**Background**
A rental firm hires out grounds equipment to parks, schools and sports clubs. It wants a four-wheel-drive robotic lawn mower with an edge trimmer. Each unit goes to a new site every few weeks, is handled by people who don't own it, and is hosed down on return. The maker builds garden machines. It has its own assembly hall, machine shop and test lawn, and regular suppliers of sheet metal, forgings, extrusions, castings, plastic and rubber parts, springs, electronics and motors.

**Goals**
- Start work on a new site the same day, with no wire or markers laid.
- Cut at least 380 mm wide, at any height from 25 to 90 mm.
- Trim along walls on one side, leaving no more than 50 mm.
- Mow at 0.8 m/s on the flat, and climb 35° slopes.
- Turn round within a 1.5 m circle without tearing the turf.
- Run for 2.5 h on a charge, at a mean draw of 115 W.
- Let the hirer's staff change blades and damaged outer units with hand tools.

**Constraints**
- 3,000 units a year.
- When travelling, at most 800 mm wide (gates), 950 mm long and 350 mm high (under benches).
- At most 40 kg, for two people to lift.
- Units get rolled off kerbs and tail lifts: any one wheel may take the whole weight.
- Protection to IP66.
- Supply of at most 42 V when full.
- It charges at the firm's present docks: two contacts 90 mm apart, 150 mm above the ground, 7 A. The charging head reaches 100 mm in under an overhang.
- Safety to IEC 60335-2-107. Cutters must stand still within 2 s of a stop command, a lift or a roll-over, and contact with an obstacle must be sensed.

**Design reasoning**

**What the brief asks of the machine**

I measure x from the middle, y rearward from the front axle and z up from the lawn, in mm. I reckon with 33 kg, or 325 N.

- Climb at 35°: 325 × sin 35° = 186 N, plus about 27 N of rolling drag, makes 213 N. The tyres need a grip of tan 35° = 0.70.
- Landing: 325 N on one wheel. Carried masses see 5 g.
- Snag or sideways slide: on turf the tyres pull about 0.7 × 325 = 228 N. On dry paving rubber grips with up to about 1.0, so they pull at most 325 N.
- Energy: 115 W × 2.5 h = 288 Wh.

**Layout**

| Choice | Options | Outcome |
|---|---|---|
| Turning | Four fixed wheels, skid-steered | Drags the tread sideways in every turn and tears turf |
| | Driven front wheels, castors behind | Not four-wheel drive; uphill the weight moves onto the undriven castors |
| | **Driven rear wheels that steer ±90°** | To turn about the front axle's middle they need atan(524/257) = 64° |
| Drive | Motors in the body, with shafts | No simple shaft joint follows 90° of steering |
| | **A motor in each hub** | Only a cable crosses the joints |
| Cutting | One 380 disc | Leaves 13 of the 393 between front suspension cover and battery bay; the deck moves 11 fore and aft on its links, so its rim has no room to clear |
| | **Two 220 circles, staggered** | 302 long, 430 wide |
| Trimming | Fixed head beside the body | Its guard would always stand about 80 beyond the flank and take the knocks of gates and vans |
| | **Head on a swinging arm** | Folds back beside the body |

Disc centres lie 210 apart across the mower, so the cuts overlap by 10. They are 225 apart in plan, so the blade circles clear each other by 5.

**Four driven corners**

The front wheels are 246 in diameter and hold direct-drive motors of 7 N·m. The rear hubs have room only for a 1.2 N·m motor, so a 3.5:1 planetary stage brings it to about 4 N·m. Continuous thrust is 2 × 7/0.123 + 2 × 4/0.0775 = 217 N, and peak thrust is twice that. On a straight climb weight moves rearward, so the rear motors work in their peak range there; for how long they can has to be worked out. Spring-applied brakes hold 12 N·m at each front hub and 2.5 × 3.5 = 8.75 N·m at each rear one, about 420 N in all against 186 N.

Each corner is a cast arm on an 8 mm pin, with its own coil spring. A front wheel moves 30 and a rear one 19, so all four keep pulling on rough turf. An arm that hangs at its stop also tells a Hall sensor that the mower has been lifted.

| Axis | Needs | Has |
|---|---|---|
| Steering | 0.7 × 85 N × 0.03 m ≈ 1.8 N·m | 4.3 N·m; slips at 8 |
| Deck lift | 40 N × 149/68 ≈ 88 N at the nut | 300 N |
| Cutting disc | depends on the grass | 0.65 N·m at 2,800 rpm |
| Trimmer swing | on a 35° slope, 1 kg × 9.81 × 0.57 × 0.14 m ≈ 0.8 N·m | 4.3 N·m; slips at 8 |

Steering and trimmer share one swivel: a gearmotor, a 3:1 spur pair, two 15 × 32 × 9 bearings and a tolerance ring that slips before the teeth suffer. The angle is read on the spindle, so a slip loses nothing.

The bearings are sized for a landing on one rear wheel that slides sideways on paving. The lower one then sees 325 N × 223.5/33, or about 2.2 kN, and is rated about 2.8 kN at rest. In a pair of 15 × 24 × 5 it would see 325 N × 225.5/37, or about 2.0 kN, against a static rating of roughly 0.8 to 1.3 kN, and might dent.

**A deck that floats**

Two parallel links carry the deck. The lift nut only pushes from below, so the deck can ride up over a hump: 12 at the nut is 26 at the blades. Six pivoting blades on each disc fold back from a stone. Below them a skid plate turns freely on its own bearing and stands on the grass. Its three 9.5 mm holes can be turned over all six blade screws, so blades change without removing anything else.

**Pieces, materials and processes**

At 3,000 a year moulds and dies pay for themselves on nearly every shaped piece.

| Pieces | Material | Process, and what it asks |
|---|---|---|
| Tub, lid, computer case, deck pan, comb, wheel guards | PP-GF30 | Injection moulding: walls near 3, draft, rounded rib roots |
| Shells, panels, pods, bumper | ASA | Injection moulding; it stands sunlight |
| Links, discs, disc centres, line guard | PA6-GF30 | Injection moulding; pin holes in the links drilled afterwards |
| Arms, outriggers, hub drums, heat sinks, trimmer castings | Aluminium A380 | Die casting; bearing seats and pivots machined |
| Forks | Aluminium 5052-H32, 5 mm | Laser and bend, inside radius 8 |
| Skid plates | Aluminium 5052-H32, 1.5 mm | Pressed |
| Front shafts, spindles | Stainless XM-19 | Turned |
| Rear shafts | Stainless 303 | Turned |
| Swivel gears | Sintered steel | Pressed to shape; pinions hardened |
| Blades | Stainless 420 | Blanked, hardened, ground |
| Tyres | Natural rubber | Moulded with studs |

At landing, the front shaft sees 325 N × 62 mm = 20 N·m at its clamp. A 15 mm shaft with a 7 mm bore has about 315 mm³ of section modulus, so about 64 MPa, a little more where the flat is.

A sideways slide on paving bends a front shaft with 325 N × (62 + 123) mm = 60 N·m, and a steering spindle with 325 N × 186 mm, about the same. That makes some 190 MPa in each, close to where soft 303 yields. XM-19 yields at about 380 MPa. It isn't magnetic either, so the magnet sunk in the spindle's end keeps its field for the angle sensor.

**Finding its way, and stopping**

A satellite antenna on a 160 mm ground plane lies under the top panel. Stereo, time-of-flight and thermal cameras look ahead, and a side camera and two range sensors watch the flanks.

The stop key's two channels cut the motors' run line and the safe rail. The cutter drivers then brake within 1 s. A lift counts once two arms have hung at their stops for 0.3 s, a roll-over once the tilt passes 45°.

The bumper slides 5, which two Hall sensors read, onto rubber buffers that give another 1.6. Near anything the cameras see, the mower slows to 0.3 m/s, which leaves ½ × 33 × 0.3² = 1.5 J to absorb.

**Bought parts and cables**

Motors, brakes, planetary stages, bearings, cameras and the 36 V, 8 Ah pack (42 V full) are bought. The pack gives 30 A, and 50 A for 10 s; the loads take 26 A, and 49 A when wheels, cutters and trimmer peak together. Those loads are estimates, so the controller must cap their sum.

Ten sealed sockets in the tub's wall and floor take the leads from outside, so a corner unplugs. Rear wheel leads hang in a free bow for full lock, and deck leads lie in a loose coil.

**Assembly and service**

1. Fit sockets, driver board and lift to the open tub, then the side wings and rear corners.
2. Close the lid, with its shells and panels, on a moulded gasket.
3. Add trimmer, computer case, front corners and deck.
4. Slide in the battery from below and screw on the comb that holds it.
5. Fit discs, skid plates and bumper.

Steps 3 to 5 come apart without opening the lid.

**Check against the brief**

The model that follows has no new nose, no contact strips, no larger pack, no outrigger ribs for a sideways slide, no raised computer sink, no deeper studs and no sealed panel board yet, and all seven hold up its release.

| Target | Verdict |
|---|---|
| No wire or markers | To be tested on site |
| Cut 380 wide | Met: 430 |
| Height 25 to 90 | Met: 20 to 100 |
| Edge strip 50 | To be tested: the guard takes about 23 of it, so the steering must hold it within 27 of the wall |
| 0.8 m/s | Met in front: 75 rpm on 246 mm gives 0.97 m/s. Not shown behind: 155 mm wheels need 99 rpm, or 345 at the motors, to be checked against their data |
| 35° slope | Missed where the slope starts sharply: 216 ahead of the front axle the ground is then (216 − 123 × tan 17.5°) × 0.7 = 124 up, and the bumper's edge only 101; the new nose has to clear it, see below. The computer sink's front edge, 157 ahead and 81 up, would be about 2 deep in the ground, and its fins, 138 ahead and 72 up, clear it by only 2, less than the springs give; the sink must sit higher, in a shallower case. Grip has no reserve, about 0.7 against 0.70, so the studs must bite deeper. To be tested: grip, heat in the rear motors, and stops by hanging uphill arms |
| Turn in 1.5 m, turf unhurt | Circle met: about 1.3 m; turf to be tested |
| 2.5 h at 115 W | Missed once the pack ages or runs cold, as it holds exactly 288 Wh when new; a larger one is needed, then to be tested |
| Hand-tool service | Met: screws and plugs, but shells and rear corners need the lid off first, and for that the discs, comb and battery |
| 800 × 950 × 350 | Met by the model: about 672 with rear wheels swung, 825, 302. To be measured again with the contact strips, which have (800 − 672)/2 = 64 a side, and with the new nose, which may take all the length left |
| 40 kg | Met: about 33 kg, which leaves 7 for the new nose, strips, ribs and larger pack |
| Whole weight on one wheel | Missed if it slides sideways as it lands, see below; the front shaft holds a straight landing, at about 64 MPa of 380; arms, outriggers and the tub's pivot seats are unproven and need their own sums |
| IP66 | To be tested, once the panel board, outside the lid under an unsealed cover, is potted or sealed |
| 42 V, dock | Met: contacts 90 apart at z 150, about 75 under the tail. Not shown: that the pack may charge at 7 A, which its maker must confirm |
| Cutters still in 2 s | To be tested: by the drivers' rating, 1.3 s after a lift |
| IEC 60335-2-107, contact sensed | Contact missed, the rest to be tested: the bumper senses contact in front, nothing does at the sides or tail. Both flanks, outside the wheels and on the outer side of the folded trimmer, and the tail need contact strips; the front tyre leaves 138 − 123 = 15 for the one on the trimmer when its arm swings out, and the dock's reach 100 − 75 = 25 for the one at the tail |

**Weak spots, all still open**

- Runtime has no reserve. Heavy wet grass will shorten it, which the larger pack must allow for.
- If the mower lands on one rear wheel and slides sideways on paving, the outrigger may yield. Its pivot lies 157 inboard of the wheel and 214 up, so it bends (157 + 214)/157 = 2.4 times as hard as in a straight landing; its ribs have to be worked out for that load, and will weigh more.
- The bumper can't absorb a full-speed hit on something the cameras miss: that is about 15 J. It may be a person, so the bumper needs a deep, soft nose, to be worked out and tested within the 950 − 825 − 25 = 100 of length still free. Its underside must rise forward to clear the foot of a slope, which costs depth low down, and the thermal camera behind it must keep its view.
- On steep slopes the uphill arms may hang at their stops. Beyond 35° the controller can't tell this from someone lifting that end, so it stops cutters and trimmer there; that may also interrupt mowing close to 35°. If the firm mows that steep, which I have to ask, lifts need a second sensor.
- At a 90 mm cut only about 11 of the deck's float is left before its ribs meet the tub. The firm has yet to say whether that is enough.
- The slip ring protects the trimmer from a sideways snag, not from a pull in line with its arm; arm and base have to be reckoned for that, at up to 325 N.

design.py (build123d, millimetres) builds the pieces and their assembly, and ends with product, the parts list, where each made piece names the folder of its shop programs. Part 1 of 6:

FILE: design.py
"""Four-wheel-drive robotic lawn mower with edge trimmer. x to its left, y rearward from the front axle, z up from the lawn."""

import math
from functools import cache

from build123d import *


# Mouldings and their screws
WALL, DRAFT = 3, 1
COVE, THIN_COVE, RIB_COVE, BLEND = 1.5, 1.2, 0.8, 2.5  # radii in the inside corners of walls, of thin walls and at the roots of ribs; the width of such a corner in a sculpted skin
PILOT, CLEAR, BOSS, PILOT_DEPTH = 3.1, 4.4, 8, 12  # for 3.9 thread-forming screws
ACCESS_D = 8.6  # lets a screw and its driver through
SHORT_PILOT, THICK_SEAT = 8.6, 5  # where a 13 long screw goes in by two diameters only
PILOT_SMALL, CLEAR_SMALL = 2.3, 3.3  # for 2.9 thread-forming screws
GAP, BOND = 0.8, 0.06  # between panels; a line of glue
FOAM_T, FOAM_GAP, CORD, CORD_GAP = 3, 2, 2, 1.5  # foam gaskets and O-rings, free and squeezed

# Running gear
WHEELBASE, FRONT_X, REAR_X = 524, 268, 257
FRONT_R, REAR_R = 123, 77.5
STEERING_RANGE, STEERED = 90, 12
FRONT_PIVOT, REAR_PIVOT = (25, 0, 104), (100, 470, 214)
FRONT_SPRING_X, REAR_SPRING_X = 78, 58
SPRING_D, SPRING_WIRE, SPRING_FITTED = 24, 4, 46
# Active coils and free length. Each spring bears its own corner, the right ones the trimmer too, and is all but free at the droop stop: an arm gets there only when its wheel bears none of the body
SPRINGS = {"Front spring left": (6, 49.1), "Front spring right": (4.5, 49.1), "Rear spring left": (7, 48.5), "Rear spring right": (5, 48.5)}  # 168, 224, 116 and 163 N
DROOP, BUMP = -3, 4  # degrees that a wheel drops when the mower is lifted, and rises
PIN_D, SADDLE_Y, SADDLE_PITCH, CLAMP_T = 8, 22.5, 22, 2.5
ROOT_HALF, BUSH_D, BUSH_L, SADDLE_WEB = 16, 10, 6.5, 4
ARM_LOW, ARM_TOP, ARM_TIP_LOW, ARM_TIP_TOP = 94, 114, FRONT_R - 12, FRONT_R + 14
ARM_PLAN = [(14, -ROOT_HALF, 3), (101, -ROOT_HALF, 3), (108, -79, 6), (138, -87, 8), (184, -65, 15), (207, -45, 12), (207, 48, 12), (161, 92, 8), (125, 77, 6), (101, ROOT_HALF, 3), (14, ROOT_HALF, 3)]
ARM_WINDOW = [(123, 5, 8), (130, -43, 5), (148, -45, 5), (169, -30, 6), (169, 33, 6), (146, 58, 4)]
CLAMP_X, CLAMP_HALF = 196, 10
CLAMP_SCREWS = [(CLAMP_X + x, y) for x in (-5.5, 5.5) for y in (-12.5, 12.5)]
GUARD_SCREWS, RETAINER_AT = [(194.5, -40), (194.5, -26)], (160, -68)
GUARD_R, GUARD_X, GUARD_ARC = 127, (215, 287), (7, 50)

# Hub motors, along their axle with z outward
FRONT = dict(r=FRONT_R, carcass=110, half=45, studs=15, stud=(14, 12), pad=13, rows=(32, 17), drum=76.5, seat=146, flange=88, lip=5, joint=-36, end=33, ring=81, cap=50,
             shaft=15, collar=19, bearing=(32, 9), inner=-42, outer=22, stack=(-16, 8), teeth=27, cap_screws=40)
REAR = dict(r=REAR_R, carcass=71.5, half=36, studs=11, stud=(12, 8.5), pad=10.5, rows=(23.5, 12.5), drum=50, seat=92, flange=60, lip=6, joint=-27, end=26, ring=53, cap=39,
            shaft=15, collar=19, bearing=(28, 7), inner=-33, outer=20, stack=(-15, -3), teeth=18, cap_screws=30)
FRONT |= dict(step=10, bore=65.4)  # the floor of the drum's seat; the stator's radius
REAR |= dict(step=15, bore=37.5)
REAR_RATIO = 84 / 24  # ring gear over sun wheel, round a carrier that stands still
BRAKE_DISC, BRAKE_PEG_R, BRAKE_PEG_D = (15, 18), 49, 7  # front hubs: the friction disc's faces, and the drum's pegs that turn it
CENTRE_HOLE, HUB_SCREWS, SHAFT_FLAT, AXLE_THREAD, AXLE_FLATS, AXLE_END = 3, 6, 6.5, 12, 10, 63
AXLE_WASHER, AXLE_HOOK, LEAD_CLIP_Z, FORK_HOLE = 2, 13, -21, 5.2  # the torque washer hooks into the leg above the axle; a clip holds the lead under the fork's top
SEAT_GRIP, SLEEVE_GRIP = 0.015, 0.3  # bearing seats are N7; what the slanted hole squeezes the lead's sleeve by
FORK_T, FORK_IN, FORK_TOP, FORK_BEND = 5, 43, 171, 8
AXLE_SHOULDER = FORK_IN - AXLE_WASHER

# Swivel, shared by both steering pods and the trimmer, with z from the spindle's flange
SPINDLE_D, SPINDLE_FLAT, SPINDLE_TOP, SPINDLE_SCREWS = 15, 6, 69, 15
SWIVEL_BEARING, SWIVEL_LOW, SWIVEL_DECK = (32, 9), 15, 57
SWIVEL_SEAT = (SWIVEL_BEARING[0] - SEAT_GRIP, SWIVEL_BEARING[1])
MODULE, GEAR_TEETH, PINION_TEETH, GEAR_W = 1, 60, 20, 8
GEAR_CENTRES = MODULE * (GEAR_TEETH + PINION_TEETH) / 2
MOTOR_PLATE_Z, MOTOR_PLATE_T = 75, 2
MOTOR_POSTS = [(x, y) for x in (-26, 26) for y in (-54, -40)]
DOWEL_POSTS, DOWEL_D, DOWEL_DEPTH, GEARMOTOR_PILOT = MOTOR_POSTS[::2], 6, 3, 12  # they set the gears' centres
GEAR_HUB_D, SLIP_RING = 22, 1
GEARMOTOR_SCREWS = [(x, y - GEAR_CENTRES) for x in (-14, 14) for y in (-12, 8)]

# Outrigger and pod
OUTRIGGER_LOW, OUTRIGGER_TOP = 205, FORK_TOP + SWIVEL_DECK
OUTRIGGER_PLAN = [(19, 454, 3), (142, 454, 6), (170, 428, 10), (174, 380, 3), (192, 379, 4), (300, 450, 18), (319, 474, 10), (319, 552, 14), (292, 588, 14), (222, 588, 14), (150, 515, 10), (132, 486, 6), (19, 486, 3)]
POD_PLAN = [(222, 455, 16), (296, 455, 9), (313, 480, 8), (313, 550, 10), (288, 582, 12), (222, 582, 14)]
POD_RIM = [(221.2, 450, 16), (300, 450, 9), (319.04, 478, 8), (319.04, 552, 10), (291, 583.5, 12), (221.2, 583.5, 14)]
POD_OPENING = [(226, 461, 10), (290, 461, 8), (290, 557, 25), (243, 557, 3), (226, 540, 3)]
POD_LOW, POD_TOP, FIN_TOP = OUTRIGGER_TOP + FOAM_GAP, 288, 258
POD_SCREWS, HOOD_SCREWS = [(262, 571), (299, 532), (299, 481)], [(235, 572), (303, 495)]  # a driver passes the fork to the hood's screws once the wheel is turned
COLLAR_SCREWS = [(REAR_X + x, WHEELBASE + 19) for x in (-26, 26)]

# Chassis. Rails are half outlines from nose to tail: x, y, z
FLOOR = 128
SEAL = [(30, -171, 150), (62, -163, 150), (88, -139, 150), (105, -98, 151), (121, -36, 152), (139, 42, 154), (154, 130, 161), (162, 210, 175), (163, 280, 193), (162, 345, 220), (158, 392, 235),
        (148, 416, 236), (128, 426, 236), (100, 427, 236), (70, 427, 236), (35, 427, 236)]
SEAL_W, GASKET_H, SQUEEZE, GASKET_LIP, GASKET_GRIP, GASKET_LEG = 2.8, 5, 1, 1.3, 4.5, 3.6
BELT = [(34, -191, 152), (73, -180, 152), (106, -150, 152), (124, -102, 153), (140, -40, 154), (158, 38, 156), (173, 128, 163), (181, 210, 177), (182, 280, 195), (181, 345, 222), (175, 400, 243),
        (162, 470, 244), (144, 530, 244), (111, 578, 244), (68, 595, 244), (35, 598, 244)]
BELT_DEPTH, ROOF = [28, 27, 23, 22, 21, 20, 19, 27, 32, 36, 30, 22, 22, 22, 22, 22], 270
LID_SCREW_STATIONS, LID_REAR_SCREWS = (1, 3, 5, 7, 9), [(x, 433) for x in (-92, -28, 28, 92)]
LID_PILOT_STATION = 5
BELT_DRAINS = [(44, -184), (108, -137), (172, 176), (177, 284)]
TUNNEL = [(-139, 233, 30), (-78, 233, 20), (45, 154, 25), (139, 154, 32), (139, 409, 12), (-139, 409, 12)]
TUNNEL_TOP, TOWER_TOP, TOWER = 186, 227, (-46, 46, 222, 406.6)
BAY, BAY_LOW, BAY_DECK = (-126, 126, 424, 530), 100, 178
COMB_SCREWS = [(s * x, y) for s in (1, -1) for x, y in ((114.5, 436.5), (72, 520.5))]
CONTACT_X, CONTACT_Z = 45, 150
CASE, CASE_LOW = (-102, 102, -158, -30), 84
CASE_SCREWS = [(x, y) for x in (-62, 62) for y in (-128, -52)]
SINK_SCREWS = [(x, y) for x in (-91, 91) for y in (-147, -41)] + [(0, -149), (0, -39)]
COMPUTER_SCREWS, COMPUTER_Z = [(x, y) for x in (-64, 64) for y in (-128, -60)], 90
DRIVER_SINK_SCREWS, DRIVER_PAD, SLOT_Y = [(x, y) for x in (-87, 87) for y in (38, 63)], 1.5, 39
DRIVER_SCREWS, DRIVER_Z = [(x, y) for x in (-104, 104) for y in (35, 132)] + [(-42, 84), (42, 84), (-20, 126)], 140
COVER_SCREWS = [(x, y) for x in (-56, 56, -91, 91) for y in (-22.6, 24)]
WING_SCREWS, RIGHT_WING_SCREWS, WING_TOP = [(173, 160), (173, 262), (173, 380)], [(-173, 295), (-173, 380)], 141
EAR_END, RIB_LOW, EAR_CORES = 190, 119.5, [(161.8, 262), (-161.7, 295), (158, 380), (-158, 380)]
TRIMMER_SCREWS = [(x, y) for x in (-135, -100) for y in (160, 208)]
TAIL_SCREWS = [(s * x, y) for s in (1, -1) for x, y in ((119, 539.8), (67, 584.5))]
TAIL_LOW, TAIL_TOP, DOCK_SCREWS = 204, 219, [(-14, 582), (14, 582)]
SENSOR_H, SENSOR_REACH, LIFT_MAGNET = 9, 11, (10, 5)
FRONT_MAGNET, REAR_MAGNET = (117, 20, ARM_TOP + 2), (27, REAR_PIVOT[1], 206)  # 11 and 7 from their sensors' chips as it stands, 16 and 11 lifted: 26 to 11 mT, and 70 to 30
LIFT_SENSORS = [(s * x, y, z) for s in (1, -1) for x, y, z in ((FRONT_MAGNET[0], FRONT_MAGNET[1] - SENSOR_REACH, FLOOR + WALL + SENSOR_H - 1.8), (REAR_MAGNET[0], REAR_MAGNET[1] + SENSOR_REACH, BAY_DECK + 8))]
REAR_STOP_X, REAR_DROOP_X, REAR_STOP_Y, REAR_STOP_L = 38.5, 121, 474, 44
RIB_T, WEB_T, AXLE_RIB_TOP, BAY_TIE_TOP, BAY_WEB_X = 2.4, 3.4, 160, 192, (92, 108)
AXLE_RIB_BENDS, AXLE_RIB_ENDS, BUMP_RIB_X, BUMP_RIB_T = COVER_SCREWS[-2:], [(124.5, -16.5, 143), (135.5, 32, 145)], 100, 2.1
BUMPER_MAGNET_X = 55.5
BUMPER_SENSORS = [(s * BUMPER_MAGNET_X, -137) for s in (1, -1)]  # their ends look forward, at the magnets' poles
BATTERY_SCREWS = [(-48, 476), (48, 476)]
BATTERY, BATTERY_SOCKET = (-106.5, 106.5, 428.5, 513.5), (62, 442.5)

# Cable ways and the boards' plugs
GROMMET_D, SMALL_GROMMET_D, WIDE_HOLE, SLEEVE_L, HARNESS_Z = 12, 9, 20, 6, 197
GROMMET_BORES = {"4": [(0, 0, 4)], "2x3": [(-1.9, 0, 3), (1.9, 0, 3)], "10": [(0, 0, 10)]}
SOCKET_FLANGE, SOCKET_L, PLUG_GRIP = 1.5, 14, 5.5
HEAD_LEAD, PANEL_LEAD, STOP_LEAD, ARM_LEAD, TRIMMER_LEAD, CHARGE_LEAD = (0, -81), (-34, 318), (-84, 345), (112.5, -33), (26.5, 27), (0, 518)
MAIN_SWITCH, MAIN_SWITCH_D = (87, 362), 19
CASE_WAYS, CASE_WAY_D = [(s * 24, -64) for s in (1, -1)], 18  # open from the tub into the computer's case, inside O-rings
FLOOR_SOCKETS = {"left front": (110, -31, FLOOR), "right front": (-110, -31, FLOOR), "left disc": (66, 270, TUNNEL_TOP), "right disc": (-66, 270, TUNNEL_TOP)}
WALL_HOLES = {name: (mouth, (*way, -0.01), wall) for name, mouth, way, wall in (  # the mouth, the way in, and the wall's thickness
    *((f"{side} rear", (s * 124, 427.2, HARNESS_Z), (-s * 0.136, -1), 4.45) for side, s in (("left", 1), ("right", -1))),
    *((f"{side} steering", (s * 159.85, 384, HARNESS_Z), (-s, -0.137), 4.05) for side, s in (("left", 1), ("right", -1))),
    ("tail", (-60, 427.42, HARNESS_Z + 1), (0, -1), 3.85), ("trimmer", (-160.42, 184, 141), (1, 0.09), 3.65), ("vent", (-60, 427.2, HARNESS_Z + 21), (0, -1), 3.4),
    ("battery", (BATTERY_SOCKET[0], 427.42, HARNESS_Z), (0, -1), 3.9))}
DRIVER_PLUGS = {"left front": (77, 68), "left rear": (55, 68), "left steering": (35, 68), "lift": (17.5, 68), "swing": (-17.5, 68), "right steering": (-35, 68), "right rear": (-55, 68), "right front": (-77, 68),
                "left lift sensor": (98, 68), "right lift sensor": (-98, 68), "left disc": (88, 139), "right disc": (-88, 139), "trimmer": (-62, 139), "battery": (50, 139), "main switch": (31, 139),
                "pack": (11, 141), "computer": (-4, 139), "panel": (-19, 141), "stop": (-36, 141), "tail": (-36, 128)}
COMPUTER_PLUGS = {"driver": (22, -59), "thermal": (38, -58), "head": (-22, -58), "side camera": (-7, -58), "antenna": (-42, -59), "4G": (-62, -94), "left bumper": (70, -112), "right bumper": (-70, -112)}
COMPUTER_MODULE, RADIO_AT = (0, -94), (47, -97)
PANEL_PLUGS = {"driver": (-34, 343), "rain": (-10, 343), "left lamp": (30, 343), "right lamp": (12, 343)}

# Shells and top panels
PANEL = [(30, -146, 190), (58, -139, 193), (78, -118, 201), (87, -80, 217), (93, -30, 238), (97, 20, 258), (99, 62, 274), (100, 110, 285), (102, 200, 290), (105, 290, 291), (106, 370, 291),
         (106, 440, 290), (103, 480, 288), (90, 503, 287), (62, 511, 286), (30, 513, 286)]
SLOPE, SLOPE_AT, PANEL_BEVEL = 0.42, (-113, 205), 9
NOSE_EDGE = [(35, -195, 165), (76, -183, 164), (110, -152, 164), (128, -100, 165), (143, -36, 166), (156, 24, 168), (166, 78, 172), (175, 140, 180), (180, 200, 197), (176, 248, 228)]
NOSE_UNDER_WING = [(110, 115, 273), (122, 200, 274), (146, 250, 268)]
WING_SHOULDER = [(121, 72, 271), (126, 118, 281), (128, 205, 286), (128, 292, 287), (126, 372, 287), (122, 444, 286), (117, 492, 285), (103, 528, 284), (68, 543, 284), (33, 546, 284)]
WING_CREASE = [(198, 143, 269), (196, 180, 271), (190, 240, 273), (181, 310, 275), (170, 382, 276), (158, 456, 277), (143, 518, 277), (115, 570, 276), (71, 591, 275), (35, 595, 275)]
WING_EDGE = [(225, 147, 234), (221, 186, 236), (214, 246, 239), (204, 316, 242), (193, 388, 244), (178, 466, 246), (159, 534, 247), (123, 588, 248), (74, 605, 248), (37, 608, 248)]
NOSE_LUGS, WING_LUGS = (1, 3, 5), (8, 12, 14)
HATCH_FRONT, HATCH_REAR, HATCH_HINGE, HATCH_OPEN = 284, 456, (70, 300, 288), 88
HATCH_MAGNETS, MAGNET_SEAT = [(-80, 404), (80, 404)], 3.3  # they hold it shut until its front edge is pressed
PANEL_SCREWS = [(s * x, y) for s in (1, -1) for x, y in ((58, -75), (68, 60), (78, 262))]
REAR_PANEL_SCREWS = [(s * 84, 478) for s in (1, -1)]
RAIN_Y, STOP_Y, STOP_TRAVEL, STOP_TOP, PLUNGER_TOP = 273, 454, 3, 302, 14
STOP_PLAN = [(-56, 426, 4), (56, 426, 4), (70, 441, 4), (70, 465, 4), (54, 482, 4), (-54, 482, 4), (-70, 465, 4), (-70, 441, 4)]
STOP_POSTS, STOP_SPRING = [(-40, STOP_Y), (40, STOP_Y)], (14, 0.9, 30, 40)  # outside, wire, fitted, free
DISPLAY_SCREWS = [(x, y) for x in (-52, 52) for y in (345, 405)]
ANTENNA_Y, ANTENNA_Z, ANTENNA_SCREWS = 181, ROOF - 17, [(-60, 150), (60, 150), (0, 249)]
LAMP_SCREWS, LAMP_FLOOR = [(166, 142), (176, 185)], 246
SIDE_CAMERA = (-181, 358, 262)
FOOT_SCREWS = [(x, y) for x in (-31, 31) for y in (-114, -37)]
HEAD_FRONT, HEAD_REAR, HEAD_TOP, HEAD_FLOOR, HEAD_SCREWS = -107, -46, 277, 232, [(-12, -72), (12, -72)]
EYES = [(-30, 257, 15), (30, 257, 15), (-3, 237.5, 10), (9, 237.5, 7)]
NOSE_CAMERA_Z, BEZEL_SCREW_X = 141, 15.5

# Bumper
BUMPER_LOW, BUMPER_JOINT, BUMPER_TOP, BUMPER_TRAVEL = 90, 101, 121, 5
BUMPER_GATE = (0, -168.5)  # the base is relieved under the gate of the top
BUMPER_LAND = 1  # both halves end in a blunt rim at their joint
BUMPER_PLAN = [(112, -216, 600), (230, -195, 120), (268, -180, 25), (288, -152, 15), (290, -135, 2), (256, -141, 20), (213, -128, 30), (138, -100, 6), (109, -100, 4), (109, -167, 12)]
BUMPER_CREST = [(108, -192, 500), (222, -163, 100), (256, -152, 8), (280, -147, 3), (284, -138, 1), (256, -142, 20), (213, -129, 30), (138, -101, 6), (110, -101, 4), (110, -168, 12)]
BUMPER_WINDOW = [(124, -163, 3), (166, -156, 3), (178, -143, 3), (142, -133, 3)]
BUMPER_SCREWS = [(s * x, y) for s in (1, -1) for x, y in ((79, -187), (228, -152))]
MOUNT_X, MOUNT_Y = 121, (-133, -114)
BUMPER_SPRING, BUMPER_SPRING_AT = (9, 0.9, 26, 36), (40, 111)
BUFFER, BUFFER_X, BUFFER_GIVE = (20, 14, 4.4), (-82, -11, 11, 82), 1.6  # rubber that ends the travel before the slots do

# Deck, drawn at a cutting height of 60
CUT, CUT_RANGE = 60, (20, 100)
DISCS, DISC_R, BLADES, BLADE_PIVOT, BLADE, DISC_SCREW_R = [(105, 190), (-105, 272)], 96, 6, 86, (35, 18, 0.7), 24
SKID_BEARING, SKID_BEARING_TOP, INSERT_D, INSERT_L, CLINCH_D = (12, 21, 5), -1.2, 6.3, 8, 5.4
PAN_LOW, PAN_TOP, PAN_RIBS = CUT - 10, CUT + 17, CUT + 27
PAN_PLAN = [(-178, 103, 30), (190, 103, 60), (240, 165, 50), (240, 265, 70), (165, 314, 100), (-95, 420, 110), (-238, 330, 100), (-238, 168, 15)]
CUTTER_SCREW_R = 20
LINK_Y, LINK_LOW, LINK_HIGH, LINK_REACH, LINK_DROP = 388, 140, 185, 149, 16  # upper link
LINK_X, LINK_HALF, LINK_EYE, LOW_SADDLE_X, HIGH_SADDLE_X = 129, 22, 8, 114, 29
LIFTER_PIN, LIFTER_HALF, FLOAT, GUIDE_Y = 4, 5, 12, 8
LIFT_Y, LIFT_LEAD, LIFT_SCREWS = 320, 2, [(x, y) for x in (-22, 22) for y in (308, 338)]
WING_PLAN = [(165, 112, 3), (218, 112, 20), (304, 186, 60), (304, 385, 60), (192, 468, 10), (165, 468, 3)]
SKIRT_LOW, SKIRT_TOP = 51, 77
SKIRT_SCREWS = [(260.5, 164), (292.5, 240), (292.5, 340), (238, 419.5)]

# Trimmer
TRIMMER_AT, TRIMMER_ARM, TRIMMER_FLOOR = (-298, 176), 138, 81
TRIMMER_PLAN = [(-38, -38, 36), (38, -38, 36), (38, 22, 10), (35, 32, 10), (35, 90, 4), (-35, 90, 4), (-35, 32, 10), (-38, 22, 10)]
TRIMMER_DECK, TRIMMER_TOP, TRIMMER_STEP = TRIMMER_FLOOR + SWIVEL_DECK, 202, 186
HOUSING_SCREWS = [(-26, 80), (26, 80)]
TOP_PLATE_SCREWS = [(-19, 18), (19, 18), (0, -14)]
ARM_SCREWS, CAN_SCREWS = [(-11, 77), (11, 77)], [(-10, TRIMMER_ARM), (10, TRIMMER_ARM)]
HOUSING_RIB, ARM_RIB_X = (21, 25.5, 71, 88.5), (8.5, 12)  # they run through the screw bosses, and bear before and behind the screws
CAN_LOW, CAN_R, CAN_SCREW_R, SPOOL_LOW = 78, 28, 30, 40

UP, DOWN = Vector(0, 0, 1), Vector(0, 0, -1)
CUT_OUT, KEEP, ASIDE = Mode.SUBTRACT, Mode.INTERSECT, Mode.PRIVATE


# Sketches and plain bodies

def tan(degrees):
    return math.tan(math.radians(degrees))


def polar(r, count, start=0, at=(0, 0)):
    return [(at[0] + r * math.cos(a), at[1] + r * math.sin(a)) for a in (math.radians(start + 360 * k / count) for k in range(count))]


def rect(x0, x1, y0, y1, r=0):
    return [(x0, y0, r), (x1, y0, r), (x1, y1, r), (x0, y1, r)]


def sided(spots, s):
    return [(s * x, *rest) for x, *rest in spots]


def both(half):
    """A whole outline from its left half."""
    return [*half, *((-x, *rest) for x, *rest in reversed(half))]


def outline(points, z=0, inset=0):
    """A closed wire through corners (x, y, radius), moved inward by inset."""
    corners = [Vector(p[0], p[1], z) for p in points]
    turn = math.copysign(1, sum(a.cross(b).Z for a, b in zip(corners, corners[1:] + corners[:1])))
    arcs = []
    for k, p in enumerate(corners):
        a, b = (p - corners[k - 1]).normalized(), (corners[(k + 1) % len(corners)] - p).normalized()
        p += UP.cross(a + b) * (turn * inset / (1 + a.dot(b)))
        r = points[k][2] if len(points[k]) > 2 else 0
        if r:
            r, half = max(r - math.copysign(1, a.cross(b).Z * turn) * inset, 0.4), math.radians(a.get_angle(b)) / 2
            arcs.append([p - a * r * math.tan(half), p + (b - a).normalized() * r * (1 / math.cos(half) - 1), p + b * r * math.tan(half)])
        else:
            arcs.append([p])
    edges = []
    for arc, after in zip(arcs, arcs[1:] + arcs[:1]):
        edges += [Edge.make_three_point_arc(*arc)] if len(arc) > 1 else []
        edges.append(Edge.make_line(arc[-1], after[0]))
    return Wire(edges)


def stack(*wires):
    """A loft through outlines, straight from each to the next."""
    return loft([Face(wire) for wire in wires], ruled=True, clean=False, mode=ASIDE).solid()


def prism(points, z0, z1, draft=DRAFT, inset=0):
    """The outline at z0, leaning in by draft on its way to z1."""
    if not draft:
        return extrude(Face(outline(points, z0, inset)), amount=z1 - z0, dir=UP, clean=False, mode=ASIDE).solid()
    return stack(outline(points, z0, inset), outline(points, z1, inset + abs(z1 - z0) * tan(draft)))


def block(x0, x1, y0, y1, z0, z1, r=0, draft=0):
    return prism(rect(x0, x1, y0, y1, r), z0, z1, draft)


def pad(x, y, w, l, z0, z1, r=0, draft=DRAFT):
    return block(x - w / 2, x + w / 2, y - l / 2, y + l / 2, z0, z1, r, draft)


def along_x(points, x0, x1, draft=0):
    """A side outline (y, z) from x0 to x1."""
    return Plane.YZ.location * prism(points, x0, x1, draft)


def along_y(points, y0, y1, draft=0):
    """A front outline (x, z) from y0 to y1."""
    return Plane.XZ.location * prism(points, -y0, -y1, draft)


def rod(start, end, d):
    way = Vector(end) - Vector(start)
    return Solid.make_cylinder(d / 2, way.length, Plane(start, z_dir=way))


def hole(x, y, d, z0, z1):
    return rod((x, y, z0), (x, y, z1), d)


def post(x, y, d, z0, z1, draft=DRAFT):
    """A round boss or core, d across at its tip z1 and wider toward its root z0."""
    return Solid.make_cone(d / 2 + abs(z1 - z0) * tan(draft), d / 2, abs(z1 - z0), Plane((x, y, z0), z_dir=(0, 0, z1 - z0)))


def pilot(x, y, z, way, depth=PILOT_DEPTH, d=PILOT):
    return hole(x, y, d, z - way * 0.5, z + way * depth)


def turned(profile):
    """A body of revolution about z from corners (radius, z)."""
    return revolve(Face(Plane.XZ.location * outline(profile)), Axis.Z, clean=False, mode=ASIDE).solid()


def tube(inside, outside, z0, z1):
    return turned([(inside / 2, z0), (outside / 2, z0), (outside / 2, z1), (inside / 2, z1)])


def around(solid, count, start=0):
    return [Rot(0, 0, start + 360 * k / count) * solid for k in range(count)]


def flatted(d, flat, z0, z1):
    """A round of diameter d with a flat toward +y, that far from its axis."""
    return hole(0, 0, d, z0, z1).cut(block(-d, d, flat, d, min(z0, z1) - 1, max(z0, z1) + 1))


def solid(*adds, less=()):
    """A plain piece: bodies joined, then others cut out."""
    with BuildPart() as piece:
        add(list(adds))
        if less:
            add(list(less), mode=CUT_OUT)
    return piece.part


def level(choice, *heights):
    return [edge for edge in choice if any(all(abs((edge @ t).Z - z) < 1e-3 for t in (0, 0.4, 1)) for z in heights)]


def upright(choice):
    return [edge for edge in choice if abs((edge % 0.5).Z) > 0.95]


def eased(plan, least):
    """An outline with no corner tighter than a radius."""
    return [(x, y, max(r, least)) for x, y, r in plan]


def rounded(core, r, *heights):
    """A core whose edges at these heights leave round inside corners."""
    return core.fillet(r, level(core.edges(), *heights))


def common(one, other, below=math.inf):
    """The core that two bodies share, rounded where their faces cross below a height."""
    core = (one & other).solid()
    return core.fillet(THIN_COVE, [edge for edge in new_edges(one, other, combined=core) if (edge @ 0.5).Z < below])


def add_coved(bodies, r, *heights):
    """Adds walls, ribs or bosses to the piece in hand, and rounds their roots at these heights."""
    add(bodies)
    fillet(level(edges(Select.NEW), *heights), r)


def footed(rib, z):
    """A rib with a round root, on a patch of the level face at z on which it stands or from which it hangs, for ribs that cross others."""
    box = rib.bounding_box()
    patch = block(box.min.X - 2, box.max.X + 2, box.min.Y - 2, box.max.Y + 2, z, box.min.Z - 0.2 if box.center().Z > z else box.max.Z + 0.2)
    whole = patch.fuse(rib)
    return whole.fillet(RIB_COVE, level(new_edges(patch, rib, combined=whole), z))


def stiffener(a, b, root, t=RIB_T):
    """A rib with a round root on the level face at root, between two corners (x, y, top) that lie in walls, bosses or other ribs."""
    length, top, foot = math.dist(a[:2], b[:2]), max(a[2], b[2]) + 1, root - 0.05
    section = both([(t / 2 - (top - root) * tan(0.6), top), (t / 2, foot, t / 3), (t, foot), (t, root - 1)])
    side = [(-1, root - 2), (length + 1, root - 2), (length + 1, b[2]), (-1, a[2])]
    return Plane(a[:2], (b[0] - a[0], b[1] - a[1]), UP).location * (along_x(section, 0, length) & along_y(side, -2 * t, 2 * t))


def mirrored(part):
    with BuildPart() as piece:
        add(part.mirror(Plane.YZ))
    return piece.part


# Sculpted skins, laid between rails

def slopes(points):
    """The way of a rail at each of its points, shortened where their steps are uneven."""
    steps = [b - a for a, b in zip(points, points[1:])]
    run = lambda v: math.hypot(v.X, v.Y)
    means = [(a / run(a) + b / run(b), 2 * run(a) * run(b) / (run(a) + run(b))) for a, b in zip(steps, steps[1:])]
    inner = [way * (length / run(way)) for way, length in means]
    return [steps[0], *inner, steps[-1]]


def spline(points, ways):
    poles = [points[0], *(p + w * (side / 3) for p, w in zip(points, ways) for side in (-1, 1))][2:-1]
    last = len(points) - 1
    return Edge.make_bspline([points[0], *poles, points[-1]], [0, 0, *(k for k in range(last + 1) for _ in "12"), last, last], 3)


def flipped(p):
    return Vector(-p.X, p.Y, p.Z)


def ring_ways(rail):
    points = [Vector(p) for p in rail]
    return slopes([flipped(points[0]), *points, flipped(points[-1])])[1:-1]


def moved(rail, out=0, up=0, z=None):
    """A half outline moved outward and up, or laid flat at height z. out and up may be lists."""
    each = lambda v: v if isinstance(v, list) else [v] * len(rail)
    normals = [Vector(w.Y, -w.X, 0).normalized() for w in ring_ways(rail)]
    return [(p[0] + n.X * o, p[1] + n.Y * o, p[2] + u if z is None else z) for p, n, o, u in zip(rail, normals, each(out), each(up))]


def sewn(faces):
    body = Solid(Shell(faces))
    return body.fix()


def smooth(curves):
    return Shell.make_loft([Wire([curve]) for curve in curves]).face()


def strip_ends(strip, axis=Axis.X):
    return strip.edges().sort_by(SortBy.LENGTH)[:2].sort_by(axis)


def cove(before, rail, after, width=BLEND):
    """Three rails that round the inside corner along a rail, between its neighbours."""
    leg = lambda p, q: (q - p) * min(width / (q - p).length, 0.4)
    corners = [(p, leg(p, Vector(a)), leg(p, Vector(b))) for a, p, b in zip(before, map(Vector, rail), after)]
    return tuple([p + u * m + v * n for p, u, v in corners] for m, n in ((1, 0), (0.25, 0.25), (0, 1)))


def hull(rails, ring=False):
    """A closed body through half outlines and coves, capped across the first and the last; a ring returns to its first instead."""
    def loop(rail):
        left, ways = [Vector(p) for p in rail], ring_ways(rail)
        right = [flipped(p) for p in left]
        return [spline(left, ways), spline(right, [flipped(w) for w in ways]), Edge.make_line(left[0], right[0]), Edge.make_line(left[-1], right[-1])]

    loops = [[*map(loop, rail)] if isinstance(rail, tuple) else [loop(rail)] for rail in rails]
    faces = [Face.make_surface_from_curves(a, b) for one, other in zip(loops, loops[1:] + loops[:ring]) for a, b in zip(one[-1], other[0])]
    for left, right in ([smooth(curves[k] for curves in group) for k in (0, 1)] for group in loops if len(group) > 1):
        faces += [left, right, *(Face.make_surface_from_curves(a, b) for a, b in zip(strip_ends(left, Axis.Y), strip_ends(right, Axis.Y)))]
    for end in () if ring else (loops[0][0], loops[-1][-1]):
        flat = len({round((end[0] @ t).Z, 6) for t in (0, 0.5, 1)}) == 1
        faces.append(Face(Wire(end)) if flat else Face.make_surface_from_curves(*end[:2]))
    return sewn(faces)


def horseshoe(rails, strips, wall, coves=()):
    """A thin shell that runs round one end of the body. Its half rails start at that end; each strip is smooth through the rails that it names; coves: the rails behind which it is rounded."""
    outer = [[*(flipped(Vector(p)) for p in reversed(rail)), *map(Vector, rail)] for rail in rails]
    ways, inner = [slopes(rail) for rail in outer], []
    side = math.copysign(1, (outer[2][-1] - outer[1][-1]).cross(ways[1][-1]).Z)
    for k, rail in enumerate(outer):
        inner.append([])
        for i, p in enumerate(rail):
            normals = [(outer[j + 1][i] - outer[j][i]).cross(ways[k][i]).normalized() * side for j in (k - 1, k) if 0 <= j < len(outer) - 1]
            inner[-1].append(p - (normals[0] + normals[-1]) * (wall / (1 + normals[0].dot(normals[-1]))))
    curves = [[spline(rail, slopes(rail)) for rail in skin] for skin in (outer, inner)]
    faces = [Face.make_surface_from_curves(curves[0][k], curves[1][k]) for k in (0, -1)]
    blends = {k: [spline(rail, slopes(rail)) for rail in cove(*inner[k - 1:k + 2], wall / 2)] for k in coves}
    for strip in strips:
        pair = [smooth(curves[0][k] for k in strip), smooth(blends[k][2 * (k == strip[0])] if k in blends else curves[1][k] for k in strip)]
        faces += [*pair, *(Face.make_surface_from_curves(a, b) for a, b in zip(*map(strip_ends, pair)))]
    for k, face in zip(blends, map(smooth, blends.values())):
        faces += [face, *(Shell.make_loft([Wire([end]), Vertex(*tip)], ruled=True).face() for end, tip in zip(strip_ends(face), (outer[k][0], outer[k][-1])))]
    return sewn(faces)


def heights(body, x, y):
    """Where a plumb line meets the body, from below: (z, normal)."""
    return sorted(((p.Z, n) for p, n in body.find_intersection_points(Axis((x, y, 0), UP))), key=lambda hit: hit[0])


def blind(skin, x, y, z, d=PILOT):
    """A pilot hole from a boss's tip up to the skin that it hangs from."""
    depth = heights(skin, x, y)[0][0] - z - 0.6
    return post(x, y, d + 0.1 - depth * tan(1.1), z - 0.5, z + depth, 0.55)


def rooted(skin, x, y, d, tip, draft=DRAFT):
    """A boss from the middle of a sloping skin to its tip's height."""
    (low, normal), (high, _) = heights(skin, x, y)[:2]
    way = math.copysign(1, tip - low)
    middle = Plane((x, y, (low + high) / 2), z_dir=normal * math.copysign(1, normal.Z * way))
    return post(x, y, d, (low + high) / 2 - way * 2 * d, tip, draft).split(middle, Keep.TOP)


# Chassis

def saddle(x, y, root, axis, way, across_x=True, end=0, rib=9.1, thrust=0, web=3.4, backed=False):
    """Two screw bosses and a notched web that take a pin, whose clamp plate lies on their tips; a rib closes the notch at end, and one on the thrust side bears a bush's flange: bodies to add, and bodies to cut."""
    tip, place = axis + way * PIN_D / 2, Pos(x, y) * Rot(0, 0, 0 if across_x else 90)
    spots = [(s * SADDLE_PITCH / 2, 0) for s in (1, -1)]
    half, mouth = PIN_D / 2, tip + way
    notch = along_y([(-half - 0.1, mouth), (half + 0.1, mouth), (half, axis - way * half, half - 0.2), (-half, axis - way * half, half - 0.2)], *((-math.copysign(8, end), end) if end else (-8, 8)))
    adds = [*(post(*p, BOSS, root, tip, 0.6) for p in spots), pad(0, 0, SADDLE_PITCH, web, tip - way * 0.4, root, draft=-0.6)]
    if end:
        adds.append(pad(0, math.copysign(rib / 2, end), 2.6, rib, tip - way * 0.4, root, draft=-0.6))
    if thrust:
        adds.append(pad(0, math.copysign(2.55, thrust), 2.6, 5.1, tip - way * 0.4, root, draft=-0.6))
    cuts = [notch, *(pilot(*p, tip, -way, 13) for p in spots)]
    if backed:  # a rib lies behind it, so its bosses are cored from their tips
        cuts += [post(*p, PILOT - 0.4, tip - way * 12, root, 0.6) for p in spots]
    elif abs(tip - root) > 24:
        cuts += [post(*p, 4, root - way * 4, tip - way * 16, 0.6) for p in spots]
    return [place * s for s in adds], [place * s for s in cuts]


def stop_z(pivot, face, x, angle):
    """The height at x of an arm's level face, once the arm has swung up by angle."""
    return round(pivot[2] + (face - pivot[2]) / math.cos(math.radians(angle)) + (x - pivot[0]) * tan(angle), 2)


def front_saddles():
    return [(s * FRONT_PIVOT[0], y) for s in (1, -1) for y in (-SADDLE_Y, SADDLE_Y)]


def rear_saddles():
    return [(s * REAR_PIVOT[0], REAR_PIVOT[1] + y) for s in (1, -1) for y in (-SADDLE_Y, SADDLE_Y)]


def outward(x, y, way):
    """A frame beside a rail that runs along way on the left side, with its x pointing away from the body."""
    return Pos(x, y) * Rot(0, 0, math.degrees(math.atan2(-way.X, math.copysign(way.Y, x))))


def lid_screws():
    """x, y and the height at which the lid's boss meets the tub's post."""
    spots = moved(SEAL, 6, -9)
    return [(s * round(spots[k][0]), round(spots[k][1]), round(spots[k][2])) for k in LID_SCREW_STATIONS for s in (1, -1)] + [(x, y, SEAL[-1][2] - 9) for x, y in LID_REAR_SCREWS]


def wing_ear(x, y):
    """A shelf on which a wing is screwed, with a gusset above and below at each side"""
    span = lambda x0, x1, y0, y1, r=0: sided(rect(x0, x1, y + y0, y + y1, r), math.copysign(1, x))
    top = FLOOR + WALL
    gussets = [stack(outline(span(inner, EAR_END - 2.5, v - t, v + t), root), outline(span(inner + 2, outer, v - t + 0.2, v + t - 0.2), tip))
               for v in (-5.8, 5.8) for inner, outer, t, root, tip in ((152, 167, 1, top - 0.5, WING_TOP - 3.6), (143, 172, 1.15, FLOOR + 0.5, RIB_LOW))]
    return [*(prism(span(153, EAR_END, -7.6, 7.6, 1.5), FLOOR, z) for z in (top, FLOOR - 0.3)), post(x, y, 7.8, FLOOR + 1, top - THICK_SEAT), *gussets]


def bay_room():
    """It runs round the flutes of the comb's screws and the ribs that guide the battery"""
    (x0, y0), (x1, y1) = COMB_SCREWS[:2]
    front, side, back, guide, r = BAY[2] + WALL, BAY[1] - 2.7, BAY[3] - 2.7, BATTERY[1] + 1, COVE + 1
    guides = [corner for y in (460, 500) for corner in ((side, y - 0.8, r), (guide, y - 0.8), (guide, y + 0.8), (side, y + 0.8, r))]
    plan = [(x0 - 6, front), (x0 - 6, y0 + 5.8, 1.2), (side, y0 + 5.8, r), *guides, (side, back, r), (x1 + 5.8, back, r), (x1 + 5.8, y1 - 5.8, 1.2), (x1 - 5.8, y1 - 5.8, 1.2), (x1 - 5.8, back, r)]
    return rounded(prism(both(plan), BAY_LOW - 1, BAY_DECK - WALL, 0.6), COVE, BAY_DECK - WALL)


def axle_ribs():
    """Over each pair of front saddles a rib runs from wall to wall, and a short one joins the two over each bump stop"""
    root, bends = FLOOR + WALL, [(x, y, AXLE_RIB_TOP) for x, y in AXLE_RIB_BENDS]
    legs = [*zip(bends, AXLE_RIB_ENDS)]
    tie = [(BUMP_RIB_X, y0 + (y1 - y0) * (BUMP_RIB_X - x0) / (x1 - x0), AXLE_RIB_TOP - 10) for (x0, y0, _), (x1, y1, _) in legs]
    return [*(stiffener(*both([bend]), root) for bend in bends), *(stiffener(*sided(leg, s), root) for leg in legs for s in (1, -1)),
            *(stiffener(*sided(tie, s), root, BUMP_RIB_T) for s in (1, -1)), *(post(x, y, 4, root, z + 1) for x, y, z in both(bends))]


def bay_ribs(s):
    """A rib through the rear saddle joins both stops of an outrigger, one ties the bump stop to a post of the lid, and webs brace the bay against the tunnel"""
    y, (post_x, post_y) = REAR_PIVOT[1] + SADDLE_Y, LID_REAR_SCREWS[2]
    return [stiffener((s * REAR_STOP_X, y, OUTRIGGER_LOW - 6), (s * REAR_DROOP_X, y, OUTRIGGER_LOW - 2), BAY_DECK),
            stiffener((s * REAR_STOP_X, REAR_STOP_Y - REAR_STOP_L / 2 + 2, BAY_TIE_TOP), (s * (post_x + 2), post_y + 4, BAY_TIE_TOP), BAY_DECK, WEB_T),
            *(stiffener((s * x, TUNNEL[-1][1] + 1, TUNNEL_TOP + 2), (s * x, BAY[2] + 1, TUNNEL_TOP + 2), FLOOR + WALL, WEB_T) for x in BAY_WEB_X)]

@cache
def make_tub():
    lean = [(z - FLOOR) * tan(0.6) for _, _, z in SEAL]
    inside = FLOOR + WALL
    outer = hull([moved(SEAL, lean, z=FLOOR), SEAL, moved(SEAL, -SEAL_W - 2), moved(SEAL, -SEAL_W - 6, z=FLOOR + 8)])
    foot, brim = moved(SEAL, [-SEAL_W - v for v in lean], z=inside), moved(SEAL, -SEAL_W + 0.03, 3)
    room = hull([cove(moved(foot, -7), foot, brim), brim, moved(SEAL, -SEAL_W - 4, z=260)])
    springs = [(s * FRONT_SPRING_X, 0) for s in (1, -1)]
    spring_roof = ARM_TOP + SPRING_FITTED
    saddles = [saddle(x, y, FLOOR + 1, FRONT_PIVOT[2], -1, end=-5.2 if y < 0 else 0, rib=6.9, thrust=-y, web=SADDLE_WEB, backed=True) for x, y in front_saddles()]
    saddles += [saddle(x, y, BAY_DECK - 1, REAR_PIVOT[2], 1, end=math.copysign(5.2, y - REAR_PIVOT[1]), thrust=REAR_PIVOT[1] - y, web=SADDLE_WEB) for x, y in rear_saddles()]
    saddles += [saddle(s * LOW_SADDLE_X, LINK_Y, TUNNEL_TOP + 1, LINK_LOW, -1, False) for s in (1, -1)]
    saddles += [saddle(s * HIGH_SADDLE_X, LINK_Y, TOWER_TOP + 1, LINK_HIGH, -1, False, -s * 6.2) for s in (1, -1)]
    post_ways = [ring_ways(SEAL)[k] for k in LID_SCREW_STATIONS for _ in SIDES] + [Vector(-1, 0)] * len(LID_REAR_SCREWS)
    flutes = [rect(x - 4, x + 4, y - 4, BAY[3] + 5, 2) if y > 500 else sided(rect(abs(x) - 4.5, BAY[1] + 5, BAY[2] + 3.8, y + 4, 2), math.copysign(1, x)) for x, y in COMB_SCREWS]
    pilots = lid_screws()[2 * LID_SCREW_STATIONS.index(LID_PILOT_STATION):][:2]
    under = CASE_SCREWS + COVER_SCREWS + DRIVER_SINK_SCREWS + TRIMMER_SCREWS
    with BuildPart() as tub:
        add(outer)
        # Battery bay, posts for the lid's screws, ears for the wings
        add([prism(rect(*BAY, 2), FLOOR, BAY_DECK), prism(rect(*BAY, 2), FLOOR, BAY_LOW, 0.6)])
        add([outward(x, y, way) * prism([(-8.6, -7), (7, -7, 6.9), (7, 7, 6.9), (-8.6, 7)], z + 2.5 * ((x, y, z) in pilots), FLOOR if y < BAY[2] else BAY_DECK - 1, -0.6) for (x, y, z), way in zip(lid_screws(), post_ways)])
        fillet(upright(edges(Select.NEW)), COVE)
        fillet([edge for edge in level(edges(), BAY_DECK) if abs((edge @ 0.5).X) < BAY[1] - 5 and (edge @ 0.5).Y < BAY[2] + 20], THIN_COVE)
        add([post(x, y, BOSS + 0.4, z + 3, z, 12) for x, y, z in pilots], mode=CUT_OUT)  # two cups lead the lid's bosses in
        add([body for x, y in WING_SCREWS + RIGHT_WING_SCREWS for body in wing_ear(x, y)])
        add(room, mode=CUT_OUT)
        # Tunnel over the cutting motors, tower over the lift links, domes over the front springs
        add_coved([prism(TUNNEL, FLOOR + 1, TUNNEL_TOP + WALL, inset=-WALL), *(post(x, y, SPRING_D + 7, FLOOR + 1, spring_roof + WALL, 2) for x, y in springs)], COVE, inside)
        add_coved(prism(rect(*TOWER, 8), TUNNEL_TOP + 1, TOWER_TOP + WALL, inset=-WALL + 0.6), COVE, TUNNEL_TOP + WALL)
        add([rounded(prism(TUNNEL, FLOOR - 1, TUNNEL_TOP), COVE, TUNNEL_TOP), rounded(prism(rect(*TOWER, 8), TUNNEL_TOP - 1, TOWER_TOP), COVE, TOWER_TOP),
             *(rounded(post(x, y, SPRING_D + 1, FLOOR - 1, spring_roof, 2), COVE, spring_roof) for x, y in springs),
             bay_room(), *(pad(s * 118, BAY[2] - 2, 20, 7.4, BAY_LOW - 1, FLOOR + 0.8, 1, 0.6) for s in (1, -1))], mode=CUT_OUT)
        fillet([edge for edge in level(edges(), FLOOR) if (edge @ 0.5 - Vector(0, BAY[2], FLOOR)).length < 0.1], COVE)
        add([stack(outline(plan, BAY_DECK + 0.5), outline(plan, FLOOR, 0.53), outline(plan, BAY_LOW + 6, 1.8)) for plan in flutes], mode=CUT_OUT)  # they lean 3 degrees where they pass the parting line
        # Pin saddles, rear spring cups, the stop ribs of arms and outriggers, screw bosses
        add([*(body for adds, _ in saddles for body in adds), *(pad(0, y, 2 * FRONT_PIVOT[0] - SADDLE_PITCH, 3, FLOOR + 1, FRONT_PIVOT[2]) for y in (-SADDLE_Y, SADDLE_Y))])
        add_coved([*(post(s * REAR_SPRING_X, REAR_PIVOT[1], SPRING_D + 6, BAY_DECK - 1, BAY_DECK + 6) for s in (1, -1)),
                   *(pad(s * REAR_DROOP_X, REAR_STOP_Y, 4, REAR_STOP_L, BAY_DECK - 1, stop_z(REAR_PIVOT, OUTRIGGER_LOW, 122.5, DROOP)) for s in (1, -1)),
                   *(pad(s * REAR_STOP_X, 493, WEB_T, 70, BAY_DECK - 1, BAY_DECK + 11.5) for s in (1, -1)),
                   *(pad(s * 98, 0, 4, 28, FLOOR + 1, stop_z(FRONT_PIVOT, ARM_TOP, 99.9, BUMP)) for s in (1, -1)),
                   *(post(x, y, BOSS, FLOOR + 1, FLOOR + 15) for x, y in under if (x, y) not in DRIVER_SINK_SCREWS), *(post(x, y, BOSS, FLOOR + 1, DRIVER_Z - 2) for x, y in DRIVER_SINK_SCREWS),
                   *(post(x, y, 7, FLOOR + 1, DRIVER_Z) for x, y in DRIVER_SCREWS), *(post(x, y, 7, z - 9, z) for x, y, z in LIFT_SENSORS),
                   *(post(x, y, 7, TOWER_TOP + 1, TOWER_TOP - 7) for x, y in LIFT_SCREWS)], RIB_COVE, FLOOR, inside, BAY_DECK, TOWER_TOP)
        add([*(footed(pad(s * REAR_STOP_X, REAR_STOP_Y, 4, REAR_STOP_L, BAY_DECK - 1, stop_z(REAR_PIVOT, OUTRIGGER_LOW, REAR_STOP_X - 1.6, BUMP)), BAY_DECK) for s in (1, -1)),
             pad(0, SLOT_Y, 162, 20, FLOOR + 1, inside + FOAM_GAP, 7), *(pad(x, y, 7.6 if y > 500 else 8.6, 7.6, BAY_LOW + 5, BAY_LOW + SHORT_PILOT) for x, y in COMB_SCREWS)])
        add([*axle_ribs(), *bay_ribs(1), *bay_ribs(-1)])
        add([body for _, cuts in saddles for body in cuts], mode=CUT_OUT)
        add([*(post(s * REAR_SPRING_X, REAR_PIVOT[1], SPRING_D + 1, BAY_DECK + 7, BAY_DECK) for s in (1, -1)),
             *(pilot(x, y, FLOOR, 1, SHORT_PILOT if (x, y) in DRIVER_SINK_SCREWS else PILOT_DEPTH) for x, y in under),
             *(pilot(x, y, DRIVER_Z, -1, 9.5, PILOT_SMALL) for x, y in DRIVER_SCREWS), *(pilot(x, y, z, -1, 8.2, PILOT_SMALL) for x, y, z in LIFT_SENSORS),
             *(pilot(x, y, TOWER_TOP + WALL, -1, 8, PILOT_SMALL) for x, y in LIFT_SCREWS), *(pilot(x, y, BAY_LOW, 1, SHORT_PILOT + 0.5) for x, y in COMB_SCREWS),
             *(outward(x, y, way) * prism([(-4.6, -4.3, 1.2), (4.3, -4.3, 4.2), (4.3, 4.3, 4.2), (-4.6, 4.3, 1.2)], z - WALL, FLOOR - 1 if y < BAY[2] else BAY_DECK - 4, -0.6) for (x, y, z), way in zip(lid_screws(), post_ways)),
             *(hole(x, y, CLEAR, z - 4, z + 1) for x, y, z in lid_screws()),
             *(hole(x, y, CLEAR, FLOOR - 3, inside + 1) for x, y in WING_SCREWS + RIGHT_WING_SCREWS)], mode=CUT_OUT)
        # The foot of the tall wall is cored out beside the ears' gussets
        add([pad(x, y + v, 2.6, length, FLOOR - 1, FLOOR + 1.6) for x, y in EAR_CORES for v, length in ((-9.8, 5), (0, 8.6), (9.8, 5))], mode=CUT_OUT)
        # Ways for the lift screw and the driver's heat sink, each with a seat for its seal, and for the cables
        add([hole(0, LIFT_Y, 12, TOWER_TOP - 1, TOWER_TOP + 4), post(0, LIFT_Y, 18.6, TOWER_TOP + 4, TOWER_TOP + WALL - CORD_GAP), pad(0, SLOT_Y, 150, 8, FLOOR - 1, inside + 3, 3, 0),
             pad(0, SLOT_Y, 157, 14, FLOOR - 1, FLOOR + FOAM_GAP, 6), hole(*BATTERY_SOCKET, WIDE_HOLE - 2, BAY_DECK - 4, BAY_DECK + 1), hole(*CHARGE_LEAD, GROMMET_D, BAY_DECK - 4, BAY_DECK + 1),
             *(hole(x, y, GROMMET_D, z - 1, z + 4) for x, y, z in FLOOR_SOCKETS.values()), *(hole(x, y, CASE_WAY_D, FLOOR - 1, inside + 1) for x, y in CASE_WAYS)], mode=CUT_OUT)
    return tub.part


def tub_side_holes():
    """Drilled after moulding: the charging contacts, the sockets, vent and battery lead in the walls, the nose camera. (mouth, way, diameter, depth)"""
    return [((s * CONTACT_X, BAY[3], CONTACT_Z), (0, -1, 0), 5.5, 7) for s in (1, -1)] + [(at, tuple(Vector(way).normalized()), WIDE_HOLE if name == "battery" else GROMMET_D, 10) for name, (at, way, _) in WALL_HOLES.items()] + \
        [((x, SEAL[0][1] - 0.1, NOSE_CAMERA_Z), (0, 1, 0), d, 6) for x, d in ((0, 6), (BEZEL_SCREW_X, CLEAR_SMALL), (-BEZEL_SCREW_X, CLEAR_SMALL))]


def drilled(part, holes):
    with BuildPart() as piece:
        add(part)
        add([rod(Vector(at) - Vector(way), Vector(at) + Vector(way) * depth, d) for at, way, d, depth in holes], mode=CUT_OUT)
    return piece.part


@cache
def make_chassis_tub():
    return drilled(make_tub(), tub_side_holes())


@cache
def make_lid_gasket():
    # an angle of closed-cell sponge, whose leg locates it inside the rim of the tub; the rim and the lid's tongue each sink into it by SQUEEZE
    top, back = GASKET_H + SQUEEZE, -SEAL_W - GASKET_LEG
    angle = [(GASKET_LIP, -SQUEEZE), (-SEAL_W, -SQUEEZE), (-SEAL_W - 0.2, -GASKET_GRIP), (back, -GASKET_GRIP), (back + 0.4, top), (GASKET_LIP - 0.3, top)]
    return solid(hull([moved(SEAL, *corner) for corner in angle], ring=True))


def roof_rail():
    """The edge of the lid's roof, which follows the panels and ends over the tub's back wall."""
    return [(24, -140, 173), (50, -134, 175), (70, -116, 181), (87, -81, 196), (93, -30, 217), (100, 48, 250), (100, 130, ROOF), (104, 210, ROOF), (116, 280, ROOF), (122, 340, ROOF), (122, 385, ROOF),
            (118, 400, ROOF), (108, 409, ROOF), (88, 414, ROOF), (62, 417, ROOF), (32, 419, ROOF)]


@cache
def lid_skin():
    rise = [11] * 9 + [10, 7, 6, 6, 6, 6, 6]
    shoulder = moved(BELT, -8, [v - 2 for v in rise])
    crown = [(x, y, max(z, b[2] + 2)) for (x, y, z), b in zip(moved(SEAL, -1, 15), shoulder)]
    under = lambda rail, out, down: moved(rail, out, [-v for v in down] if isinstance(down, list) else -down)
    tongue_root = [(x, y, c[2] - WALL) for (x, y, _), c in zip(moved(SEAL, 0.2), crown)]
    tongue_back = [(x, y, c[2] - 2) for (x, y, _), c in zip(moved(SEAL, -SEAL_W - 0.3), crown)]
    ceiling = under(roof_rail(), -1.2, WALL)
    rails = [roof_rail(), crown, shoulder, BELT, under(BELT, 0.5, BELT_DEPTH), under(BELT, -2.3, BELT_DEPTH), under(BELT, -2.8, 1.2), under(shoulder, -1.2, 2.8),
             tongue_root, moved(SEAL, 0, GASKET_H), moved(SEAL, -SEAL_W, GASKET_H), tongue_back, ceiling, moved(ceiling, -7, [2.3, 2, 1.3, 0.6, 0.2, 0.1] + [0] * 10)]
    return hull([cove(*rails[k - 1:k + 2]) if k in (1, 6, 8, 11, 12) else rail for k, rail in enumerate(rails[:-1])])


def lugs():
    """Where the shells are screwed to the lid: x, y and the height of the lug's underside."""
    spots = moved(PANEL, -6, -12)
    return {k: [(s * round(spots[k][0]), round(spots[k][1]), round(spots[k][2])) for s in (1, -1)] for k in NOSE_LUGS + WING_LUGS}


@cache
def panel_seats():
    """Where the panels' bosses stand on the lid: x, y, z."""
    return [(x, y, round(max(heights(lid_skin(), x, y)[1][0] + 3, heights(panel_skin(), x, y)[0][0] - 20))) for x, y in PANEL_SCREWS + REAR_PANEL_SCREWS]


STOP_DECK, HEAD_LEAD_SEAT = 262, 202


def hatch_bracket(x):
    _, y, z = HATCH_HINGE
    return along_x([(y - 5, ROOF - 1), (y + 8, ROOF - 1), (y + 3.2, z + 3.5, 3), (y - 3.3, z + 3.5, 3)], x - 3, x + 3) & pad(x, y, 4.2, 20, ROOF - 1, z + 5, 0, 0.6)


@cache
def make_lid():
    skin, nose = lid_skin(), BELT[0][1]
    shell_bosses = [spot for pair in lugs().values() for spot in pair]
    magnet_top = HATCH_REST - MAGNET_SEAT + 2.5
    with BuildPart() as lid:
        add(skin)
        tongue = block(-163, 163, 360, 432, 190, 250, 0, 0)
        add([along_x([(372, 200), (545, 200), (536, 240, 3), (375, 240, 3)], s * 120, s * 200).cut(tongue) for s in (1, -1)], mode=CUT_OUT)  # the outriggers pass here, outside the seal
        add(along_y([(-28.2, 120), (28.2, 120), (26, 156, 4), (-26, 156, 4)], nose - 3, nose + 9), mode=CUT_OUT)  # the nose camera's notch
        # Bosses for the tub, the tail frame, the shells and the panels; seats of the stop key; brackets of the hatch
        add([*(rooted(skin, x, y, BOSS, z, 0.6) for x, y, z in lid_screws()), *(rooted(skin, x, y, BOSS, TAIL_TOP, 0.6) for x, y in TAIL_SCREWS)])
        add([*(rooted(skin, x, y, BOSS, z) for x, y, z in shell_bosses), *(rooted(skin, x, y, 13, z) for x, y, z in panel_seats()),
             *(rooted(skin, x, y, 7, z - 13) for x, y, z in shell_bosses if y < 400),
             *(rooted(skin, x, y, 14, STOP_DECK) for x, y in STOP_POSTS), rooted(skin, 0, STOP_Y + 14, 7, STOP_DECK),
             *(rooted(skin, x, y, 7, ROOF + 5) for x, y in DISPLAY_SCREWS), *(rooted(skin, x, y, 7, ROOF - 9) for x, y in DISPLAY_SCREWS),
             *(rooted(skin, x, y, 7, ANTENNA_Z) for x, y in ANTENNA_SCREWS), rooted(skin, *HEAD_LEAD, 20, HEAD_LEAD_SEAT),
             *(hatch_bracket(s * (HATCH_HINGE[0] + 7)) for s in (1, -1)),
             *(post(x, y, 9.5, ROOF - 1, HATCH_REST) for x, y in HATCH_MAGNETS)])
        add([*(blind(skin, x, y, z) for x, y, z in lid_screws()), *(blind(skin, x, y, TAIL_TOP) for x, y in TAIL_SCREWS), *(pilot(x, y, z, -1, 11) for x, y, z in shell_bosses),
             *(post(x, y, 8.6, z - 26, z - WALL) for x, y, z in panel_seats()), *(hole(x, y, CLEAR, z - 4, z + 1) for x, y, z in panel_seats()),
             *(post(x, y, 10.4, STOP_DECK - 20, STOP_DECK - WALL) for x, y in STOP_POSTS), *(hole(x, y, 5.6, STOP_DECK - 4, STOP_DECK + 1) for x, y in STOP_POSTS),
             pilot(0, STOP_Y + 14, STOP_DECK, -1, 9, PILOT_SMALL), *(post(x, y, 4, 240, z - 14) for x, y, z in shell_bosses if y > 400),
             *(pilot(x, y, ROOF + 5, -1, 10, PILOT_SMALL) for x, y in DISPLAY_SCREWS), *(pilot(x, y, ANTENNA_Z, 1, 9, PILOT_SMALL) for x, y in ANTENNA_SCREWS),
             *(post(s * x, y, 6.4, z - 48, z + 8) for x, y in BELT_DRAINS for z, _ in heights(skin, x, y)[-1:] for s in (1, -1)),
             *(post(x, y, 6.1, ROOF - WALL - 1, magnet_top, 0.6) for x, y in HATCH_MAGNETS),
             post(*HEAD_LEAD, 15, 180, HEAD_LEAD_SEAT - WALL), hole(*HEAD_LEAD, GROMMET_D, 180, 210), *(hole(*p, d, ROOF - 5, ROOF + 2) for p, d in ((PANEL_LEAD, GROMMET_D), (STOP_LEAD, GROMMET_D), (MAIN_SWITCH, MAIN_SWITCH_D)))], mode=CUT_OUT)
        # Crush ribs grip the hatch's magnets, which go in from below and are pulled onto their seats
        add([post(x + u, y + v, 0.7, magnet_top + 0.3, magnet_top - 3.9) for x, y in HATCH_MAGNETS for u, v in polar(3.25, 6)])
    return lid.part


def lid_side_holes():
    return [((s * (HATCH_HINGE[0] + 9), *HATCH_HINGE[1:]), (-s, 0, 0), 2.97, 6) for s in (1, -1)]
